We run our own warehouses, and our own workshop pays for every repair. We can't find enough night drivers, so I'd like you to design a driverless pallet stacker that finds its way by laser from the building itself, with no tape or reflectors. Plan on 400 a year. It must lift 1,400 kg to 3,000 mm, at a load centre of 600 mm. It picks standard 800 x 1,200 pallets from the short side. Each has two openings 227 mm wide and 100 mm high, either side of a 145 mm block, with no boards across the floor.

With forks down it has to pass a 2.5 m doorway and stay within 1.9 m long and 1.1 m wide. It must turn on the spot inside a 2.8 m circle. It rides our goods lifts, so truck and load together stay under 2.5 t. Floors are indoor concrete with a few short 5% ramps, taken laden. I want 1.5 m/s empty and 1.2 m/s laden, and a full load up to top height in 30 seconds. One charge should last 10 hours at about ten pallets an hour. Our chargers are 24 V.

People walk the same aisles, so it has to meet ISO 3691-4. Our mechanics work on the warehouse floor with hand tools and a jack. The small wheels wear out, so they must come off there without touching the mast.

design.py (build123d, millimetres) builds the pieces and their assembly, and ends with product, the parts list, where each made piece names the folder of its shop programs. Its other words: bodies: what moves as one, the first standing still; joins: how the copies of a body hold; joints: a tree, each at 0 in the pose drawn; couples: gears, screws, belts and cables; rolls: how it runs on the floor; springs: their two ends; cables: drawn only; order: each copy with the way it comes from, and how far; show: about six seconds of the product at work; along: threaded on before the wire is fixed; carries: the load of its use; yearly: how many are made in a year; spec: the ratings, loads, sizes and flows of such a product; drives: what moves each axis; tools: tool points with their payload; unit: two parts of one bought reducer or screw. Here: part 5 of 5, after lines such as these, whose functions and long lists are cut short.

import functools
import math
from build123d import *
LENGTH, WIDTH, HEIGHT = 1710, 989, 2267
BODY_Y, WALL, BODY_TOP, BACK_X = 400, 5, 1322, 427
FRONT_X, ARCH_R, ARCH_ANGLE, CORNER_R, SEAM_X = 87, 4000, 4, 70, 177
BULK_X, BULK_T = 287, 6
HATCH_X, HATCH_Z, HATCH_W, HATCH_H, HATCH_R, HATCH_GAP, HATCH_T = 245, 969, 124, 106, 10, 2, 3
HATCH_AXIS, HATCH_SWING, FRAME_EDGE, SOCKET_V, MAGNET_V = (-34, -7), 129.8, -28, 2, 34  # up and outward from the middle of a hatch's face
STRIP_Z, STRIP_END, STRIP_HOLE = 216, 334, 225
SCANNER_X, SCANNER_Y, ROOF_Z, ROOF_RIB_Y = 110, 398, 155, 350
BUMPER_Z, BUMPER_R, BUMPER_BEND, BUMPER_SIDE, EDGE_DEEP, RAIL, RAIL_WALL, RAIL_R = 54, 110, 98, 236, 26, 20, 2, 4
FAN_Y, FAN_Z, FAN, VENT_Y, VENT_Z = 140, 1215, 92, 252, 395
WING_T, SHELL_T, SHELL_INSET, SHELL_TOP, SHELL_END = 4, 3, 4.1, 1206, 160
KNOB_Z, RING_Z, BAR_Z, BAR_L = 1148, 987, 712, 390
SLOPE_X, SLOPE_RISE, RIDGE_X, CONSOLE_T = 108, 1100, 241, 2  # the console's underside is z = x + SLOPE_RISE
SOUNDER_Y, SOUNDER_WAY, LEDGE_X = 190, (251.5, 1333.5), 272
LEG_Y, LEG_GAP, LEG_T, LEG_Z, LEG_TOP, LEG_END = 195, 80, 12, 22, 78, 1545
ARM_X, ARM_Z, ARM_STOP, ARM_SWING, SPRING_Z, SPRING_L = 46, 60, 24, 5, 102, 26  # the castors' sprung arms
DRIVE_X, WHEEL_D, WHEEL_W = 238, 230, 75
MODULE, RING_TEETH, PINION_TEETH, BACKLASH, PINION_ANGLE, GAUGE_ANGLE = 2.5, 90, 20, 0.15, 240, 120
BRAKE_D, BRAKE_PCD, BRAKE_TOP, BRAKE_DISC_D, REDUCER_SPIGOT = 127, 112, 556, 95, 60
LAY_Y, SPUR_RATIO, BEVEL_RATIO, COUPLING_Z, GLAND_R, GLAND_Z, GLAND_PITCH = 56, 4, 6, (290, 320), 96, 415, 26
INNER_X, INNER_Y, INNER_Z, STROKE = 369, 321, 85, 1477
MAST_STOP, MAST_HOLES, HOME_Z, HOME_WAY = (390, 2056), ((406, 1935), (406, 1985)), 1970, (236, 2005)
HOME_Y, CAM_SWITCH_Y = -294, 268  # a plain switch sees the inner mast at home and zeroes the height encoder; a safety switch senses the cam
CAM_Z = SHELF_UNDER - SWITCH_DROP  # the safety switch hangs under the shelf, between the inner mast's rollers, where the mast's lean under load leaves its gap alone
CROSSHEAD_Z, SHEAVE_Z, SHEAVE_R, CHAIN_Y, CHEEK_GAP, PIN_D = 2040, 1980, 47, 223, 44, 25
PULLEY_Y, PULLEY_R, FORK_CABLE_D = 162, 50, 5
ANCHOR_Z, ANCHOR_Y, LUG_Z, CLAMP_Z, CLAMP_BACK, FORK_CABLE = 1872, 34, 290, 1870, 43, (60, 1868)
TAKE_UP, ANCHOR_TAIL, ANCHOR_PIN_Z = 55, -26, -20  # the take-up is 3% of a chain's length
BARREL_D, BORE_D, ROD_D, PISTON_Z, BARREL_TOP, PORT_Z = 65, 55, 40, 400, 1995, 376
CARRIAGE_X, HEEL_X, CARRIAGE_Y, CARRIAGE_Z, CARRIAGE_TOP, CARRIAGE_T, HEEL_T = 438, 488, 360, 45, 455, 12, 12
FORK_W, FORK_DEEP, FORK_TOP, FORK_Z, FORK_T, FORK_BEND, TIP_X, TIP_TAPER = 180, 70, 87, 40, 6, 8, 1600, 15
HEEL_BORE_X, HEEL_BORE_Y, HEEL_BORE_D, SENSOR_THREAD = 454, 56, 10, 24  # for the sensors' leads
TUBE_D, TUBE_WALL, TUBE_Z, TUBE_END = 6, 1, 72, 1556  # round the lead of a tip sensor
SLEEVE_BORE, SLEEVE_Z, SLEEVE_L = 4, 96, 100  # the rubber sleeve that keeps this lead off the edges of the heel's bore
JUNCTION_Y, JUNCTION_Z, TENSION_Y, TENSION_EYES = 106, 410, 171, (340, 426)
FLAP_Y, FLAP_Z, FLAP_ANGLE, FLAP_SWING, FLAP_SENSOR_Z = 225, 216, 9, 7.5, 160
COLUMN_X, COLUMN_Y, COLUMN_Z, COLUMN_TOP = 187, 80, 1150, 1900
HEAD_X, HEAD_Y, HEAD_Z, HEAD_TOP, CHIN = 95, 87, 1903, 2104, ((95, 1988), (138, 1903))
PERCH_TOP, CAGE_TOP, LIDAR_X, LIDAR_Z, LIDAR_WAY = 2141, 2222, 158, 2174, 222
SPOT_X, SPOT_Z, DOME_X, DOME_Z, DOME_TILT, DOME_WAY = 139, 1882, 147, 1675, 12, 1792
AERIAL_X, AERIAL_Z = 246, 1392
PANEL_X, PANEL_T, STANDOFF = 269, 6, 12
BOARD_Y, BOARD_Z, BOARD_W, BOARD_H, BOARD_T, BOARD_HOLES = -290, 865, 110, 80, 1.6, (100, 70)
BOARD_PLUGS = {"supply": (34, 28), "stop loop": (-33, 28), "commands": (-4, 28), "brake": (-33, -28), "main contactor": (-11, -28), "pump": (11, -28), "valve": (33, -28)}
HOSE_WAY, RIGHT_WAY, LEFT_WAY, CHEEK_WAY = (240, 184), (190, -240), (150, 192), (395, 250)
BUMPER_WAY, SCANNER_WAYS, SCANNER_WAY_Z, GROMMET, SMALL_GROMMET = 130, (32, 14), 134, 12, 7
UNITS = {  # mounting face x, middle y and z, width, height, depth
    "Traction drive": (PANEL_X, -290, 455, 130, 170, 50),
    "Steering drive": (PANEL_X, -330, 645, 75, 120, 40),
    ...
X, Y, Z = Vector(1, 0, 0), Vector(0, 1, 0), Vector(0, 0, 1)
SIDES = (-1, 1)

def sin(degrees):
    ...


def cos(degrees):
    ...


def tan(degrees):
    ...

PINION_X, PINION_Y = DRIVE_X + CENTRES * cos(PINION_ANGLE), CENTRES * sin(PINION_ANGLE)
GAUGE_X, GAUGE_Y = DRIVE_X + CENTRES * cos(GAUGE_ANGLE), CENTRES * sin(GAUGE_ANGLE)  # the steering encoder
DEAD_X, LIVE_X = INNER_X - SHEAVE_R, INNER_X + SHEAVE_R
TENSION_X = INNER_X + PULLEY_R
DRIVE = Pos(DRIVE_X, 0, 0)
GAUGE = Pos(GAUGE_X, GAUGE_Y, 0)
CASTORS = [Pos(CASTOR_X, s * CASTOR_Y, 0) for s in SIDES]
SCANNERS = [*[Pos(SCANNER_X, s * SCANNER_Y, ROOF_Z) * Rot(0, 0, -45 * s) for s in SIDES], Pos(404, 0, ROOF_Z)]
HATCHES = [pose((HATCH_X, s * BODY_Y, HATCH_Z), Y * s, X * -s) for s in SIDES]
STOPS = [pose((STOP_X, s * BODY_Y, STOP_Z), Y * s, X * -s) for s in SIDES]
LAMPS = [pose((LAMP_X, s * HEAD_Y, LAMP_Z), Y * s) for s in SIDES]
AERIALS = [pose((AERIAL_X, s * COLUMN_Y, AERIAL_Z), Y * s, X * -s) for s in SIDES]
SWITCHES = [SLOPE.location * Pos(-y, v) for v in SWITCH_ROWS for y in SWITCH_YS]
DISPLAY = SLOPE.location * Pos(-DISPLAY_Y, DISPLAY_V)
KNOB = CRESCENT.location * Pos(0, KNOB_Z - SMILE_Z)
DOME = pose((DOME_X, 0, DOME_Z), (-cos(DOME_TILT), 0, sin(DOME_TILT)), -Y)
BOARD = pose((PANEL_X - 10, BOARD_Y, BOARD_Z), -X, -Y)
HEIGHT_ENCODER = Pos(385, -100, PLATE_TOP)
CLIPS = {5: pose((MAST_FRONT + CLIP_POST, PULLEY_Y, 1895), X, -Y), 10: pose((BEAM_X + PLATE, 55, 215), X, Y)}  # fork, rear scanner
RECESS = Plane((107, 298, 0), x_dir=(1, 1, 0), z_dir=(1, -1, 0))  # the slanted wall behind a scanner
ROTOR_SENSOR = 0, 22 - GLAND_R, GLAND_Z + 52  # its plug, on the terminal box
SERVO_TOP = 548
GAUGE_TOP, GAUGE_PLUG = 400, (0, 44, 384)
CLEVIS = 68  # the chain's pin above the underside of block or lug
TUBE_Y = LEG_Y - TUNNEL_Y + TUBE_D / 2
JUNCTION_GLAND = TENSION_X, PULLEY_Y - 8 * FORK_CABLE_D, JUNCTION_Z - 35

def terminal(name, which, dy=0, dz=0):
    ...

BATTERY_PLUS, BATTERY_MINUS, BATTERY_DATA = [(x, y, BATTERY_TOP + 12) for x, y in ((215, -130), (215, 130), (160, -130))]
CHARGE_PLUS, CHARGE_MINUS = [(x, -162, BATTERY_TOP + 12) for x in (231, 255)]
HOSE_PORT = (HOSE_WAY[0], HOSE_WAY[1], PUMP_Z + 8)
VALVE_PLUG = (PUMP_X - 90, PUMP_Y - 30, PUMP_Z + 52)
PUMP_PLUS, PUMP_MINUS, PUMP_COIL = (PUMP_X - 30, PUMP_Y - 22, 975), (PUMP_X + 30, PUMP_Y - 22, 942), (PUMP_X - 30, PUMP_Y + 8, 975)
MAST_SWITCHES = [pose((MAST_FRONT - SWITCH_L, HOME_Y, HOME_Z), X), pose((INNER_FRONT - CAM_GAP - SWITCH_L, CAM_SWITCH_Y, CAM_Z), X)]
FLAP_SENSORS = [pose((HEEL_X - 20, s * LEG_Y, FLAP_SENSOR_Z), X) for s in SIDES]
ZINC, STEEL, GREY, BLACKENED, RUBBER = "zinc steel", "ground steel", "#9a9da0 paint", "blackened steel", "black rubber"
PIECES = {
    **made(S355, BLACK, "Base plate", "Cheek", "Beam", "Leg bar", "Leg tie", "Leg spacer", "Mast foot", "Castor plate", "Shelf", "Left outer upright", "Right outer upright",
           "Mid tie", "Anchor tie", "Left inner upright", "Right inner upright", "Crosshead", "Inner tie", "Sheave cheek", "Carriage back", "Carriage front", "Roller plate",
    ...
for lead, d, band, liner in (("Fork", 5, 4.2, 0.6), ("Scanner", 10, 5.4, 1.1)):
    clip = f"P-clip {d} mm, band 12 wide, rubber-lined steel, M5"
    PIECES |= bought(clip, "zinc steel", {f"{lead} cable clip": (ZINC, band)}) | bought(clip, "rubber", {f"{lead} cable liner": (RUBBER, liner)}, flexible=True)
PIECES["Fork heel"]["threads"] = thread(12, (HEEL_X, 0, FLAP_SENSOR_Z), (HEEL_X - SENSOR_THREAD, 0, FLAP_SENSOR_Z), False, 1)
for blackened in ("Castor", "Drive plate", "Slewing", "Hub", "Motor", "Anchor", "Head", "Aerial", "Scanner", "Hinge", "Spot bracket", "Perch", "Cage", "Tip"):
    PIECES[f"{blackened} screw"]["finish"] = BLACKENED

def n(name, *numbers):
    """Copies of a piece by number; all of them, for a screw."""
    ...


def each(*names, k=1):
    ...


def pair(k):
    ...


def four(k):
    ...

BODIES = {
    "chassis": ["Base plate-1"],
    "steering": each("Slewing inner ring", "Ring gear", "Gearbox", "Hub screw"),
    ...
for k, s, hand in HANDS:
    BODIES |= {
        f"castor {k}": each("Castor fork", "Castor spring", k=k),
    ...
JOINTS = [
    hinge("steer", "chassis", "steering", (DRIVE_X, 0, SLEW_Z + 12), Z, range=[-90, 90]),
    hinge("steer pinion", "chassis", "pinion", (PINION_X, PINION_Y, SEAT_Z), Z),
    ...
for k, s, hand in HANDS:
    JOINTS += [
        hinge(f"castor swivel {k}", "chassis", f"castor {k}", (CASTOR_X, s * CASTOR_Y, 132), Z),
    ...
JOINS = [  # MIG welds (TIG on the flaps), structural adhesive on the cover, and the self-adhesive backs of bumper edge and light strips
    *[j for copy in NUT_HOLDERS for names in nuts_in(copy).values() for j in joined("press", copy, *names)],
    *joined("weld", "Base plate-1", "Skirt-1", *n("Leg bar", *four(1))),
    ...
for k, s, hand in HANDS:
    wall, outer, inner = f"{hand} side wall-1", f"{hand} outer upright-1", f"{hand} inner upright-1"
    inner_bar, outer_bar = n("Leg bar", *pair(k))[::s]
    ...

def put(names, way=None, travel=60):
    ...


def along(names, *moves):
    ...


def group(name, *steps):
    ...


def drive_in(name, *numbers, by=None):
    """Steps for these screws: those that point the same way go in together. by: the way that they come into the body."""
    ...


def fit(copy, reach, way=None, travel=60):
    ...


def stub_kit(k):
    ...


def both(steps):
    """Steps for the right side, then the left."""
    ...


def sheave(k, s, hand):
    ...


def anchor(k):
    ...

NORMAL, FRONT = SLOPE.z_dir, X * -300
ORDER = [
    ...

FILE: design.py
    group("carriage", put("Carriage back-1"),
          *both(lambda k, s, hand: [group(f"fork {k}", put(f"Fork heel-{k}"), put(n("Fork rib", *pair(k)), X), put(f"Fork-{k}", Z)), put(f"@fork {k}", -Z, 180)]), put("Carriage front-1", Z, 450),
          *both(lambda k, s, hand: [group(f"roller plate {k}", put(f"Roller plate-{k}"), put(n("Carriage stub", *pair(k)), Y * s, 30)), put(f"@roller plate {k}", -X)]),
          put([*n("Chain lug", 1, 2), "Wire lug-1", "Tension lug-1"], -X), put("Carriage band-1", X, 150),
          put(n("Lead tube", 1, 2), -Z), put(n("Pallet stop", 1, 2), X), put(n("Tip plate", 1, 2), X), put(n("Tip band", 1, 2), -Z),
          *[step for k in four(2) for step in stub_kit(k)], *anchor(3), *anchor(4), put(n("Lead sleeve", 1, 2), -Z, 180),
          put(n("Tip sensor", 1, 2), -Z), *drive_in("Tip screw"), put("Camera-1", X), *drive_in("Camera screw"), put("Junction box-1", -X), *drive_in("Junction screw"),
          {**put("Tension spring-1"), "in_place": "threaded"}, {**put("Cable grip-1"), "in_place": "threaded"}, put(n("Flap sensor", 1, 2), X, 30), put(n("Flap sensor nut", 1, 2), X, 20),
          *both(lambda k, s, hand: [group(f"flap {k}", put(each("Hinge fixed leaf", "Hinge moving leaf", k=k)), put(f"{hand} flap-1", X)), put(f"@flap {k}", X + Z, 80)]), *drive_in("Hinge screw")),
    group("inner mast", put("Crosshead-1"), put(n("Sheave cheek", *four(1)), -Z), *both(lambda k, s, hand: [put(f"{hand} inner upright-1", Y * s), put(n("Roller stub", *pair(k)), Y * s, 30)]),
          put(each("Inner tie", "Mast cam"), -X), *[step for k in four(1) for step in stub_kit(k)], *both(sheave), put("Cable pulley-1", -Y, 40), put("Pulley circlip-1", -Y, 20), put("@carriage", -Z, 560)),
    put("@inner mast", Z, 2100), *drive_in("Rod screw"), *drive_in("Mast stop"), *drive_in("Door screw"),
    along("Cylinder saddle-1", Z * 38, FRONT), put("Cylinder cap-1", X, 100), put(n("Clamp washer", 1, 2), X, 20), *drive_in("Clamp screw"),
    *both(lambda k, s, hand: [group(f"block {k}", put(f"Anchor block-{k}"), *anchor(k)), along(f"@block {k}", Z * -30, X * 200)]), *drive_in("Anchor screw"),
    put("Clip post-1", X, 20), put(each("Fork cable clip", "Fork cable liner"), X, 200), put("Clip screw-1", X, 200),
    # power pack and electrics
    group("tray", put("Battery tray-1"), put(n("Tray gusset", 1, 2), -Z)), put("@tray", -X, 250), *drive_in("Tray screw"),
    *both(lambda k, s, hand: [put(("Charging socket-1", "Pendant socket-1")[k - 1], -Y * s), put(each("Stop collar", "Stop head", k=k), Y * s), put(f"Stop contacts-{k}", -Y * s, 30)]),
    *both(lambda k, s, hand: [along(n("Socket screw", *pair(k)), Y * -s * 50, FRONT)]), put(n("Fan", 1, 2), -X, 200), *drive_in("Fan screw"),
    put(each("Safety relay", "Network switch", "Tilt sensor"), -X, 250), *drive_in("Unit screw", *range(17, 23)),
    group("pump bracket", put("Pump bracket-1"), *[put(each("Pump mount lower plate", "Pump mount rubber", "Pump mount upper plate", k=k), Z, 20) for k in four(1)], *drive_in("Pump mount screw", *four(1))),
    put("@pump bracket", -X, 300), put(n("Pump bracket screw"), -X, 250),
    group("power pack", put(each("Pump manifold", "Pump tank", "Pump motor")), *both(lambda k, s, hand: [put(f"Pump ear-{k}", Y * s)]), *drive_in("Pump tie screw")),
    along("@power pack", Z * 2, FRONT), *drive_in("Pump mount screw", *four(2)),
    put(n("Panel post", *range(1, 7)), -X, 20),
    group("panel", put("Panel-1"), put([f"{name}-1" for name in UNITS if UNITS[name][0] == PANEL_X], -X), *drive_in("Unit screw", *range(1, 17)), put(n("Board post", *four(1)), -X, 20),
          put("Output board-1", -X), *drive_in("Board screw")),
    along("@panel", X * -12, Y * 10, FRONT), *drive_in("Panel screw"),
    along("Battery-1", Z * 25, FRONT), group("clamp", put("Battery clamp-1"), put("Disconnect bracket-1", Z)), along("@clamp", Z * 35, FRONT), *drive_in("Battery clamp screw"),
    along("Disconnect-1", KNOB.z_axis.direction * -40, Z * 80, FRONT), *drive_in("Disconnect screw"),
    put("Disconnect knob-1", KNOB.z_axis.direction),
    # guard, column and head
    put("Guard-1", -X, 100), put(n("Guard spacer", *range(1, 11)), -X, 20), put(n("Guard washer", *range(1, 9)), -X, 20), *drive_in("Guard screw"),
    *fit("Column-1", X * -150, Z * 0.3 - X, 250), *drive_in("Column screw", by=FRONT + Z * 150), *drive_in("Column top screw"),
    put("Thick grommet-6", -X, 15), *fit("Column cover-1", X * 150, -X, 150), *drive_in("Column cover screw"), put(n("Thin grommet", 1, 2), -X, 15),
    group("head", *fit("Head frame-1", FRONT), *fit("Head shell-1", FRONT, -X, 200), *both(lambda k, s, hand: [put(f"Head lamp-{k}", Y * s), put(f"Head lamp nut-{k}", -Y * s, 20)]),
          *fit("Head front-1", X * 100, -X), *drive_in("Head front screw"), put("Spot bracket-1", -Z), *drive_in("Spot bracket screw"),
          put("Thick grommet-5", Z, 15), put("Small grommet-2", -Y, 15), put("Small grommet-3", Y, 15), put(n("Perch stay", 1, 2), Z), *fit("Perch-1", Y * 250, Z), *drive_in("Perch screw"),
          *drive_in("Stay screw"), put("Thin grommet-3", Z, 15),
          put("Spot lamp-1", -X - Z), *drive_in("Spot screw"), put(n("Lidar post", *four(1)), Z, 20),
          group("lidar", put("Lidar plate-1"), put(each("Lidar base", "Lidar head"), Z), *drive_in("Lidar screw")), put("@lidar", Z), *drive_in("Lidar plate screw"),
          put("Lidar cage-1", Z, 150), *drive_in("Cage screw")),
    put("@head", -X, 300), *drive_in("Head screw"), put("Dome fork-1", -X), *drive_in("Dome fork screw"),
    group("dome", *fit("Dome cradle-1", X * 60), put(each("Dome lidar", "Dome window", "Dome plug"), -X), *drive_in("Dome screw")), put("@dome", -X, 100), *drive_in("Dome tilt screw"),
    # scanners, bumper and covers
    *both(lambda k, s, hand: [put(n("Thick grommet", *pair(k)), Y * s - X, 15)]), put("Small grommet-1", X, 10),
    *both(lambda k, s, hand: [put(each("Scanner", "Scanner head", k=k), Y * s - X, 120), put(f"Light strip-{k}", Y * s - X)]),
    *drive_in("Scanner screw", *range(1, 7)), put("Bumper edge-1", -Z),
    group("cover", put("Cover shell-1"), *both(lambda k, s, hand: [put(f"{hand} wing-1", Y * s - X)]), put(n("Cover hook", 1, 2), X),
          *both(lambda k, s, hand: fit(f"Cover bracket-{k}", X * 60, X)), put(each("Ring lamp", "Light bar"), -X)),
    group("hood", *fit("Console-1", X * 60), put(each("Console rim", "Console collar"), NORMAL), put([*n("Key switch", 1, 2), *n("Push button", 1, 2), *n("Panel socket", 1, 2)], NORMAL),
          put(n("Switch contacts", *range(1, 7)), -NORMAL, 30), put(each("Display", "Display glass"), NORMAL), put("Display clamp-1", -NORMAL),
          put(n("Sounder", 1, 2), Z), *drive_in("Sounder screw"), put("@cover", -Z, 200), *drive_in("Cover screw")),
    along("@hood", Z * 5, X * -250), *drive_in("Console screw"),
    *both(lambda k, s, hand: [put(f"Aerial-{k}", Y * s)]), *drive_in("Aerial screw"),
]


def point(place, x=0, y=0, z=0):
    return (place * Pos(x, y, z)).position


def laid(d, *corners, on="chassis"):
    """A cable's way along straight runs, with bends of four diameters."""
    corners = [Vector(c) for c in corners]
    runs = [b - a for a, b in zip(corners, corners[1:])]
    ways = [run.normalized() for run in runs]
    backs = [0, *[4 * d * tan(a.get_angle(b) / 2) for a, b in zip(ways, ways[1:])], 0]
    share = [min(1, run.length / (a + b + 1e-6)) for run, a, b in zip(runs, backs, backs[1:])]
    backs = [back * min(share[max(k - 1, 0):k + 1]) for k, back in enumerate(backs)]
    through = []
    for start, end, way, a, b in zip(corners, corners[1:], ways, backs, backs[1:]):
        spots = [start + way * a, end - way * b]
        through += [[on, list(spot), list(way)] for spot in spots[:1 + ((spots[1] - spots[0]).length > 1)]]
    return through


def cable(d, finish, *corners, on="chassis", then=()):
    return {"d": d, "finish": finish, "through": [*laid(d, *corners, on=on), *then]}


def over_wheel(y, r, end):
    """Up over a wheel on the crosshead and down to the carriage."""
    top = [((INNER_X - r, y, SHEAVE_Z), Z), ((INNER_X, y, SHEAVE_Z + r), X), ((INNER_X + r, y, SHEAVE_Z), -Z)]
    return [*[["inner mast", list(at), list(way)] for at, way in top], ["carriage", [INNER_X + r, y, end], list(-Z)]]


def plug(name):
    return point(BOARD, *BOARD_PLUGS[name], BOARD_T + 10)


def output(k):
    """A lead in the controller's plug of outputs."""
    return terminal("Controller", "outputs", 8 * cos(36 * k), 15 * sin(36 * k))


def signal(k):
    return terminal("Controller", "inputs", 8 * cos(90 * k), 8 * sin(90 * k))


def behind(switch, u):
    """A lead from the contacts of a switch on the console."""
    return [point(SWITCHES[switch], u, 0, -CONSOLE_T - depth) for depth in (40, 54)]


def scanner_lead(k, way):
    """From a corner scanner's side through the recess plate and up the body's corner; way 0 carries its data, way 1 its supply, field choice and safety outputs."""
    s, u, depth = SIDES[k], SCANNER_WAYS[way], (-60, -78)[way]
    side_of, outside, inside = [RECESS.from_local_coords((a, SCANNER_WAY_Z, b)) for a, b in ((48.8, depth), (u, depth), (u, 19))]
    return [*[(p.X, s * p.Y, p.Z) for p in (side_of, outside, inside)], (inside.X, s * inside.Y, 180), (inside.X, s * (378, 366)[way], 180)]


def rear_scanner_lead(e, x):
    """Through its clip on the beam, the cheek and the shelf; the two leads lie side by side."""
    clip, y, z = point(CLIPS[10], z=7.3), 55 + 2.5 * e, CHEEK_WAY[1] - 3 * e
    return [point(SCANNERS[2], 0, 24, -32 - 3 * e), (404, y, ROOF_Z - 32 - 3 * e), (clip.X, y, 175), (clip.X, y, z), (CHEEK_WAY[0], 110, z), (CHEEK_WAY[0], 192, z),
            (340, 192, z - 28), (x, 192, z - 28)]


def loom(which, lane, y):
    """From the safety relay up and across the body, over the battery; each lead has its lane."""
    start, x = terminal("Safety relay", which), 182 - 6 * lane
    return [start, (x, *start[1:]), (x, start[1], 1190), (x, y, 1190)]


def from_loom(which, lane, end):
    _, y, z = end
    way = loom(which, lane, y)
    return [*way, (way[-1][0], y, z), end]


def phase(k):
    """From the drive's stud to the gland at the same height."""
    x, y, z = terminal("Traction drive", "UVW"[k])
    return cable(9, MINUS, (x + 6, y + 9, z), (x + 6, y + 45, z), (DRIVE_X, y + 95, z), (DRIVE_X, -GLAND_R, GLAND_Z + (1 - k) * GLAND_PITCH))


def sounder_lead(s):
    """Up behind the display and through the console."""
    return [(x, s * SOUNDER_Y, z) for x, z in ((242, 1262), (251, 1292), (251, 1334))]


def mast_switch_lead():
    """Out through the head's side and along the top tie."""
    x, z = HOME_WAY
    return (x, 20 - HEAD_Y, z), (x, HOME_Y + 30, z), (x, HOME_Y, HOME_Z), MAST_SWITCHES[0].position


def tip_lead(s):
    """Down through its sleeve in the heel, and on in its tube between rib and leg."""
    x, bore, y = HEEL_BORE_X, s * (LEG_Y - HEEL_BORE_Y), s * TUBE_Y
    return (463, bore, 340), (x, bore, 260), (x, bore, SLEEVE_Z - 10), (x + 14, y, TUBE_Z), (TUBE_END + 12, y, TUBE_Z), (TIP_X + 15, s * LEG_Y, 68), (1637, s * LEG_Y, 68)


PLUS, MINUS, LEAD, DATA, SAFE = "#b02018 rubber", RUBBER, "#55585c rubber", "#2c5c3c rubber", "#c8b020 rubber"
JUNCTION = lambda y, z, x=463: [(CARRIAGE_X, JUNCTION_Y + y, JUNCTION_Z + z), (x, JUNCTION_Y + y, JUNCTION_Z + z)]
FORK_CLIP = point(CLIPS[5], z=4.8)

# Supply rails
#   Battery, 24 V, 200 A fuse: battery, disconnect, fuse block, main contactor; 35 mm2. The charging socket goes to the battery's own port, so it charges with the disconnect off.
#   Drives, 24 V behind the main contactor: traction drive (80 A, peak 200 A; three cores of 25 mm2 to the motor), pump (130 A),
#     and through a 30 A fuse the steering drive (20 A, peak 60 A; 4 x 4 mm2 to the servo).
#   Key, 24 V from the 15 A control fuse: both drives' logic, which charges their capacitors before the main contactor may close.
#   Control, 24 V 10 A from the converter, 15 A fuse: 4.5 A for the controller and, from its outputs, safety relay, sensors, lamps and fans; 3.7 A for the output board.
#   Coils, 24 V 3.6 A on the output board, 5 A fuse: brake, main and pump contactors, lowering valve. One contact of the safety relay opens their plus, another their return.
# Drivers and inputs
#   Traction motor and its rotor sensor: traction drive. Steering servo and its encoder: steering drive. Both drives, battery and height encoder: CAN, which carries no drive power.
#   Safety relay, inputs: both stop buttons (two channels in series), bumper, the three scanners' OSSD pairs, the cam switch's OSSD pair,
#     speed and direction from the traction encoder and the wheel's angle from the steering encoder (each on a lead of its own, past no drive), the tilt sensor's OSSD pair,
#     the charging socket's pilot, the main contactor's mirror contact, and the outer push button as its reset.
#   Safety relay, outputs: safe torque off of both drives, the coils' two contacts, the scanners' supply and field choice, and its state to the controller.
#   A stop button or the bumper takes torque and coils away at once, until the reset is pressed. A person in a scanner's field has the drive brake first.
#   The field grows with the speed, as the measured stops set it; the tests start from 1.5 m laden at 1.2 m/s. More than 0.3 m/s is allowed only body first, and while both channels of the cam switch sense the cam (fork top up to 287):
#     a dead, loose or unplugged switch reads as a raised mast. Forks first the truck always creeps, as they may stand in the rear scanner's view; with the charger plugged in it stands.
#   If the tilt sensor trips while the cam isn't sensed, torque and coils go, so neither drive nor pump runs. With the cam sensed the truck may drive on a ramp, and the controller starts no lift.
#   Navigation lidar, right scanner's data, display, aerials: controller. Other scanners' data, 3D lidar, carriage (camera, tip and flap sensors): network switch.
#   Other console switches, the mast's home switch, pendant: controller's inputs. Lamps, sounders, fans: controller's outputs.
CABLES = [
    *[cable(14, BLACKENED, (DEAD_X, y, ANCHOR_Z + CLEVIS), (DEAD_X, y, ANCHOR_Z + CLEVIS + 10), then=over_wheel(y, SHEAVE_R, LUG_Z + CLEVIS + TAKE_UP)) for y in (-CHAIN_Y, CHAIN_Y)],
    cable(14, MINUS, HOSE_PORT, (*HOSE_WAY, 255), (INNER_X, HOSE_WAY[1], 255), (INNER_X, HOSE_WAY[1], PORT_Z), (INNER_X, 58, PORT_Z)),  # compact hydraulic hose DN8, 225 bar, least bend radius 55
    cable(1, "steel", point(HEIGHT_ENCODER, z=76), point(HEIGHT_ENCODER, z=80), then=[["carriage", list(point(HEIGHT_ENCODER, z=104)), list(Z)]]),  # draw wire
    # Power
    *[phase(k) for k in range(3)],
    cable(10, PLUS, terminal("Fuse block", "out"), (154, -222, 736), (154, -222, 585), (154, -135, 585), (154, -135, 663), (154, -233, 663),
          terminal("Main contactor", "in")),
    cable(10, PLUS, terminal("Main contactor", "out", -5), (160, -240, 627), (160, -330, 627), (160, -330, 705), (160, -250, 705), (160, -250, 517),
          terminal("Traction drive", "B+")),
    cable(10, PLUS, BATTERY_PLUS, (215, -130, 1138), (215, -40, 1138), (135, -40, 1138), (135, -120, 1138), (220, -120, 1138), (220, -18, 1138), point(KNOB, 18, 0, -80)),
    cable(10, PLUS, point(KNOB, -18, 0, -80), (230, 18, 1138), (230, -130, 1138), (115, -130, 1138), (115, -220, 1138), (115, -220, 786), terminal("Fuse block", "in")),
    cable(10, PLUS, terminal("Main contactor", "out", 5), (130, -230, 627), (130, -230, 1095), (130, -55, 1095), (255, -55, 1095), (255, 60, 1095), (175, 60, 1095),
          (175, 263, 1095), PUMP_PLUS),
    cable(10, MINUS, BATTERY_MINUS, (215, 130, 1130), (215, 263, 1130), (135, 263, 1130), (135, 263, 1030), (235, 263, 1030), PUMP_MINUS),
    cable(10, MINUS, Vector(BATTERY_MINUS) - X * 10, (205, 130, 1130), (205, 210, 1130), (115, 210, 1130), (115, 210, 685), (115, -290, 685), (115, -290, 517),
          terminal("Traction drive", "B-")),
    *[cable(10, colour, (x, -370, HATCH_Z + SOCKET_V + 17), (x, -370, 1162), (x, y, 1162), (x, y, z)) for colour, (x, y, z) in ((PLUS, CHARGE_PLUS), (MINUS, CHARGE_MINUS))],
    cable(5, PLUS, terminal("Main contactor", "out", 0, 8), (180, -235, 635), (180, -280, 635), (180, -280, 787), (180, -241, 787), terminal("Fuse block", "steering in")),
    cable(5, PLUS, terminal("Fuse block", "steering out"), (190, -242, 733), (190, -350, 733), (190, -350, 606), terminal("Steering drive", "supply", 0, 3)),
    cable(5, MINUS, terminal("Traction drive", "out"), (185, -330, 435), (185, -275, 435), (185, -275, 600), (185, -350, 600), terminal("Steering drive", "supply", 0, -3)),
    cable(11, MINUS, terminal("Steering drive", "motor"), (PINION_X, -312, 603), (PINION_X, -205, 500), (PINION_X, PINION_Y - 42, 500)),
    # Control supply, encoders and CAN
    cable(5, LEAD, terminal("Steering drive", "encoder"), (169, -312, 635), (169, -205, 635), (169, -205, 534), (PINION_X, PINION_Y - 42, SERVO_TOP - 14)),
    cable(5, LEAD, terminal("Traction drive", "signal"), (175, -330, 475), (175, -330, 570), (175, -190, 570), (DRIVE_X, ROTOR_SENSOR[1], 570), point(DRIVE, *ROTOR_SENSOR)),
    cable(6, SAFE, point(DRIVE, -34, 15, BRAKE_TOP + 16), (135, 15, BRAKE_TOP + 16), (135, 192, BRAKE_TOP + 16), (135, 192, 960), (135, 246, 960), (135, 246, 1016), terminal("Safety relay", "speed")),
    cable(6, SAFE, point(GAUGE, *GAUGE_PLUG), (GAUGE_X, 200, GAUGE_PLUG[2]), (GAUGE_X, 200, 480), (135, 200, 540), (135, 200, 860), (178, 202, 920), (178, 202, 994), terminal("Safety relay", "angle")),
    cable(4, SAFE, terminal("Tilt sensor", "out"), (185, 212, 927), (185, 224, 994), terminal("Safety relay", "tilt")),
    cable(3, PLUS, terminal("Fuse block", "control", 0, 3), (202, -241, 763), (202, -340, 763), (202, -340, 649), terminal("Steering drive", "key", -2)),
    cable(3, PLUS, terminal("Steering drive", "key", 2), (194, -336, 649), (194, -302, 649), (194, -302, 435), terminal("Traction drive", "key")),
    cable(4, PLUS, terminal("Fuse block", "control", 0, -2), (195, -241, 758), (195, -241, 720), (195, -288, 720), (195, -288, 769), terminal("Converter", "in", 0, 4)),
    cable(4, MINUS, terminal("Traction drive", "return"), (170, -330, 395), (170, -330, 761), (170, -288, 761), terminal("Converter", "in", 0, -4)),
    cable(6, LEAD, terminal("Converter", "out", 0, 4), (165, -352, 769), (165, -302, 769), (165, -302, 970), terminal("Controller", "supply")),
    cable(6, LEAD, terminal("Converter", "out", 0, -4), (195, -352, 761), (195, -275, 761), (195, -275, 893), (195, -324, 893), plug("supply")),
    cable(5, DATA, terminal("Controller", "CAN", 0, -4), (150, -302, 1000), (150, -302, 770), (195, -302, 770), (195, -350, 770), (195, -350, 689),
          terminal("Steering drive", "CAN", 0, 4)),
    cable(5, DATA, terminal("Steering drive", "CAN", 0, -4), (180, -350, 681), (180, -290, 681), (180, -290, 630), (180, -330, 630), (180, -330, 519),
          terminal("Traction drive", "CAN", 0, 4)),
    cable(5, DATA, terminal("Traction drive", "CAN", 0, -4), (180, -330, 511), (180, -225, 511), (180, -225, 285), (385, -225, 285), (385, -225, 368),
          point(HEIGHT_ENCODER, 0, -36, 40)),
    cable(5, DATA, BATTERY_DATA, (160, -130, 1120), (165, -302, 1120), (165, -302, 1008), terminal("Controller", "CAN", 0, 4)),
    cable(5, DATA, point(HATCHES[0], -12, SOCKET_V - 8, -WALL - 40), (233, -338, 963), (233, -338, 1174), (166, -338, 1174), (166, -130, 1174), Vector(BATTERY_DATA) + X * 6),
    # Coils and stop circuit
    cable(5, LEAD, plug("brake"), (185, -257, 837), (185, -257, 595), (185, -112, 595), point(DRIVE, -42, -14, 595), point(DRIVE, -42, -14, BRAKE_TOP)),
    cable(4, LEAD, plug("main contactor"), (175, -279, 837), (175, -320, 837), (175, -320, 645), (175, -261, 645), terminal("Main contactor", "coil")),
    cable(4, LEAD, plug("pump"), (175, -301, 837), (175, -190, 837), (175, -190, 1105), (175, 293, 1105), PUMP_COIL),
    cable(4, LEAD, plug("valve"), (185, -323, 837), (185, -323, 670), (185, -260, 670), (115, -260, 670), (115, 210, 670), (115, 210, 710), (115, 255, 710), VALVE_PLUG),
    cable(6, LEAD, output(0), (160, -220, 972), (160, -286, 972), (160, -286, 893), plug("commands")),
    cable(6, SAFE, *from_loom("contacts", 2, plug("stop loop"))),
    cable(5, SAFE, *from_loom("status", 3, signal(1))),
    cable(4, SAFE, *from_loom("feedback", 1, terminal("Main contactor", "mirror"))),
    cable(5, SAFE, *from_loom("traction", 4, terminal("Traction drive", "safety"))),
    cable(5, SAFE, *from_loom("steering", 5, terminal("Steering drive", "safety"))),
    cable(4, SAFE, *loom("charger", 6, -340), (146, -340, 951), (245, -340, 951), point(HATCHES[0], 0, SOCKET_V - 14, -WALL - 40)),
    cable(5, SAFE, *scanner_lead(0, 1), (130.3, -366, 1190), *reversed(loom("right scanner", 8, -330))),
    cable(5, SAFE, *scanner_lead(1, 1), (130.3, 366, 1038), (130.3, 246, 1038), terminal("Safety relay", "left scanner")),
    cable(5, SAFE, *rear_scanner_lead(1, 142), (142, 192, 985), (142, 202, 1016), terminal("Safety relay", "rear scanner")),
    cable(4, SAFE, *loom("reset", 0, -283), *reversed(behind(2, -6))),
    cable(4, SAFE, MAST_SWITCHES[1].position, (137, CAM_SWITCH_Y, CAM_Z), (137, 372, CAM_Z), (137, 372, 1160), (192, 340, 1160), (192, 224, 1160), (192, 224, 1104), terminal("Safety relay", "mast")),
    cable(5, SAFE, point(STOPS[0], z=-WALL - 40), (255, -200, 1249), (243, -200, 1140), (243, 200, 1140), (255, 200, 1257), point(STOPS[1], 0, 8, -WALL - 40)),
    cable(5, SAFE, point(STOPS[1], 0, -8, -WALL - 40), (255, 246, 1241), (185, 246, 1200), (185, 246, 1104), terminal("Safety relay", "loop")),
    cable(4, SAFE, (EDGE_DEEP, BUMPER_WAY, BUMPER_Z), (116, BUMPER_WAY, BUMPER_Z), (116, BUMPER_WAY, 80), (116, 130, 255), (155, 130, 255), (155, 185, 255), (155, 185, 335),
          (110, 185, 335), (110, 224, 335), (110, 224, 1016), terminal("Safety relay", "bumper")),
    cable(5, LEAD, *from_loom("supply", 7, output(1))),
    cable(4, LEAD, terminal("Safety relay", "supply", 0, -4), (186, 202, 1078), (186, 302, 1063), terminal("Network switch", "supply")),
    # Network, lidars and aerials
    cable(6, DATA, terminal("Controller", "network"), (115, -226, 1112), (115, -226, 1160), (115, 278, 1160), (115, 278, 1096), terminal("Network switch", "up")),

    cable(6, DATA, terminal("Controller", "lidar"), (155, -226, 1080), (155, -175, 1080), (155, -175, 1150), (155, -65, 1150), (222, -65, 1150), (222, -65, 1895),
          (222, 0, 1895), (LIDAR_WAY, 0, 2080), (LIDAR_WAY, 0, 2195), (LIDAR_X + 30, 0, 2195)),
    cable(6, DATA, terminal("Network switch", "dome"), (170, 302, 1096), (170, 302, 1220), (170, 65, 1220), (220, 65, 1220), (220, 65, 1792), (220, 0, 1792),
          (COLUMN_X + 10, 0, DOME_WAY), point(DOME, 0, 117, 12), point(DOME, 0, 90, 12)),
    cable(5, DATA, *scanner_lead(0, 0), (143, -378, 1112), (143, -260, 1112), terminal("Controller", "scanner")),
    cable(5, DATA, *scanner_lead(1, 0), (143, 378, 1030), (143, 302, 1030), terminal("Network switch", "scanner")),
    cable(5, DATA, *rear_scanner_lead(-1, 149), (149, 192, 1000), (149, 278, 1000), (195, 278, 1030), terminal("Network switch", "rear")),
    cable(FORK_CABLE_D, DATA, terminal("Network switch", "fork"), (200, 278, 1063), (200, 278, 1140), (232, FORK_CABLE[0], 1140), (232, *FORK_CABLE), (FORK_CLIP.X, *FORK_CABLE),
          (FORK_CLIP.X, PULLEY_Y, FORK_CABLE[1]), FORK_CLIP + Z * 10, then=[  # a high-flex Ethernet cable that also carries the power; past its grip it hangs in a loop
              *over_wheel(PULLEY_Y, PULLEY_R, TENSION_EYES[1] + 30),
              *laid(FORK_CABLE_D, (TENSION_X, PULLEY_Y, TENSION_EYES[1]), (TENSION_X, PULLEY_Y, 335), (*JUNCTION_GLAND[:2], 335), JUNCTION_GLAND, on="carriage")]),
    cable(6, DATA, point(DISPLAY, z=-28), point(DISPLAY, z=-44), point(DISPLAY, z=-44) - Z * 15, (211, 222, 1205), (120, 222, 1205), (120, -260, 1205), (120, -260, 1080),
          terminal("Controller", "display")),
    cable(3, MINUS, terminal("Controller", "aerial 1"), (170, -308, 1120), (170, -55, 1120), (215, -55, 1120), (215, -55, 1392), (246, -55, 1392),
          (AERIAL_X, 10 - COLUMN_Y, AERIAL_Z), AERIALS[0].position),
    cable(3, MINUS, terminal("Controller", "aerial 2"), (170, -308, 1102), (170, -65, 1102), (246, -65, 1102), (246, -65, 1392), (AERIAL_X, COLUMN_Y - 10, AERIAL_Z),
          AERIALS[1].position),
    # Switches
    cable(5, LEAD, *behind(0, -6), behind(0, -6)[1] - Z * 15, (196, -132, 1145), (150, -132, 1145), (150, -222, 1145), (150, -222, 1026), signal(0)),
    *[cable(4, LEAD, *behind(a, 6), *reversed(behind(b, -6))) for a, b in ((0, 1), (1, 5), (5, 4), (4, 3))],
    cable(4, LEAD, signal(3), (140, -234, 1014), (140, -234, 1225), (140, -30, 1225), (195, -30, 1225), (195, -30, 1905), (236, -30, 1905), (236, -30, 2005),
          *mast_switch_lead()),
    cable(6, LEAD, signal(2), (160, -246, 1026), (160, -246, 1105), (160, 190, 1105), (160, 190, 958), (245, 190, 958), (245, 340, HATCH_Z + SOCKET_V),
          point(HATCHES[1], 0, SOCKET_V, -WALL - 25)),
    # Lamps, sounders and fans
    cable(4, LEAD, output(2), (150, -230, 985), (150, -230, 1230), (150, -40, 1230), (206, -40, 1230), (206, -40, 1955), point(LAMPS[0], 5, 0, -10)),
    cable(4, LEAD, point(LAMPS[0], -5, 0, -10), point(LAMPS[1], -5, 0, -10)),
    cable(4, LEAD, output(3), (155, -238, 985), (155, -238, 1225), (155, -45, 1225), (215, -45, 1225), (215, -45, 1882), (215, 0, 1882), (COLUMN_X + 8, 0, SPOT_Z),
          (SPOT_X + 7, 0, SPOT_Z)),
    cable(4, LEAD, output(4), (130, -245, 980), (130, -245, 730), (130, -359, 730), (130, -359, 216), (225, -359, 216), (STRIP_HOLE, 12 - BODY_Y, STRIP_Z),
          (STRIP_HOLE, -BODY_Y, STRIP_Z)),
    cable(4, LEAD, output(5), (125, -248, 972), (125, -248, 670), (125, 235, 670), (125, 235, 350), (125, 360, 350), (125, 360, 216), (225, 360, 216),
          (STRIP_HOLE, BODY_Y - 12, STRIP_Z), (STRIP_HOLE, BODY_Y, STRIP_Z)),
    cable(4, LEAD, output(6), (112, -245, 964), (112, -245, 925), (112, -205, 925), (112, -205, 987), (112, -185, RING_Z), (112, 0, RING_Z),
          (FRONT_X + SHELL_INSET + 9, 0, RING_Z)),
    cable(4, LEAD, *[(x, 0, z) for z, way in ((RING_Z - 12, 1), (BAR_Z + 170, -1)) for x in (FRONT_X + SHELL_INSET + 9, 112)[::way]]),
    cable(4, LEAD, output(7), (155, -238, 959), (155, -190, 959), (242, -190, 959), *sounder_lead(-1)),
    cable(4, LEAD, output(8), (145, -230, 959), (145, -230, 1230), (145, 120, 1230), (242, 120, 1230), (242, 190, 1230), *sounder_lead(1)),
    cable(4, LEAD, output(9), (145, -223, 964), (145, -223, 1110), (145, -145, 1110), (275, -145, 1110), (BULK_X - 12, -FAN_Y - 5, FAN_Z - FAN / 2)),
    cable(4, LEAD, (BULK_X - 12, 5 - FAN_Y, FAN_Z - FAN / 2), (275, -135, 1140), (275, 140, 1140), (BULK_X - 12, FAN_Y, FAN_Z - FAN / 2)),
    # Carriage
    cable(6, DATA, *JUNCTION(14, 8), (463, 82, JUNCTION_Z + 8), on="carriage"),
    cable(3, LEAD, *JUNCTION(-18, -8), (463, JUNCTION_Y - 18, 380), (463, HEEL_BORE_Y - LEG_Y, 380), *tip_lead(-1), on="carriage"),
    cable(3, LEAD, *JUNCTION(4, -8), (463, JUNCTION_Y + 4, 375), *tip_lead(1), on="carriage"),
    *[cable(3, LEAD, *JUNCTION(y, -8, HEEL_BORE_X), (HEEL_BORE_X, JUNCTION_Y + y, 365), *[(HEEL_BORE_X, s * LEG_Y, z) for z in (365, FLAP_SENSOR_Z)], sensor.position, on="carriage")
      for s, y, sensor in zip(SIDES, (-8, 16), FLAP_SENSORS)],
]

product = {
    "name": "Driverless pallet stacker",
    "yearly": 400,
    "pieces": PIECES,
    "bodies": BODIES,
    "joins": JOINS,
    "joints": JOINTS,
    "couples": [
        {"follows": "steer pinion", "drive": "steer", "ratio": -RING_TEETH / PINION_TEETH, "between": ["Pinion-1", "Ring gear-1"]},
        {"follows": "encoder pinion", "drive": "steer", "ratio": -RING_TEETH / PINION_TEETH, "between": ["Encoder pinion-1", "Ring gear-1"]},
        {"follows": "lay shaft", "drive": "traction", "ratio": BEVEL_RATIO, "between": ["Gearbox lay shaft-1", "Gearbox output-1"], "unit": True},
        {"follows": "traction rotor", "drive": "lay shaft", "ratio": -SPUR_RATIO, "between": ["Gearbox input-1", "Gearbox lay shaft-1"], "unit": True},
        {"follows": "forks", "drive": "mast", "ratio": 1, "cable": True},
    ],
    "springs": [{"copy": f"Castor spring-{k}", "from": [f"castor {k}", list(point(p, ARM_X + SPRING_L, 0, SPRING_Z))], "to": [f"castor arm {k}", list(point(p, ARM_X, 0, SPRING_Z))]}
                for k, p in enumerate(CASTORS, 1)],
    "drives": [
        {"joint": "traction", "by": ["Traction motor-1", "Traction rotor-1"], "rated": 108, "peak": 315, "speed": 750, "brake": True, "with": "steer"},  # the motor stands on the chassis: steering adds its own angle to the rotor's
        {"joint": "steer", "by": ["Steering reducer-1", "Steering shaft-1"], "rated": 250, "peak": 450, "speed": 80, "brake": False},
        {"joint": "mast", "by": ["Cylinder barrel-1", "Cylinder rod-1"], "rated": 36000, "peak": 39200, "speed": 85, "brake": True},  # at 152 and 165 bar; 85 mm/s empty, 58 laden; no brake, the check valve holds the load
    ],
    "tools": [{"on": "Fork-1", "at": [HEEL_X + 600, 0, FORK_TOP], "payload_kg": 1400}],
    "carries": [{"on": ["Fork-1", "Fork-2"], "newtons": 13734}],
    "rolls": {"along": [1, 0, 0], "driven_by": "traction", "wheels": [
        ["traction", "Drive tyre-1"], *[[f"castor roll {k}", f"Castor wheel-{k}"] for k in (1, 2)], *[[f"load roller {k}", f"Load roller-{k}"] for k in four(1)]]},
    "cables": CABLES,
    "order": ORDER,
    "show": [
        {"move": {"traction": 300}, "seconds": 1.2},
        {"move": {"flap 1": FLAP_SWING, "flap 2": FLAP_SWING, "mast": 60}, "seconds": 0.6},
        {"move": {"traction": 0}, "seconds": 1.2},
        {"move": {"steer": 85}, "seconds": 0.7},
        {"move": {"steer": 0, "mast": STROKE}, "seconds": 2},
        {"move": {"flap 1": 0, "flap 2": 0, "mast": 0}, "seconds": 1.5},
    ],
    "spec": {"size": [LENGTH, WIDTH, HEIGHT], "grams": 790000, "volts": 24, "run_hours": 10},
}
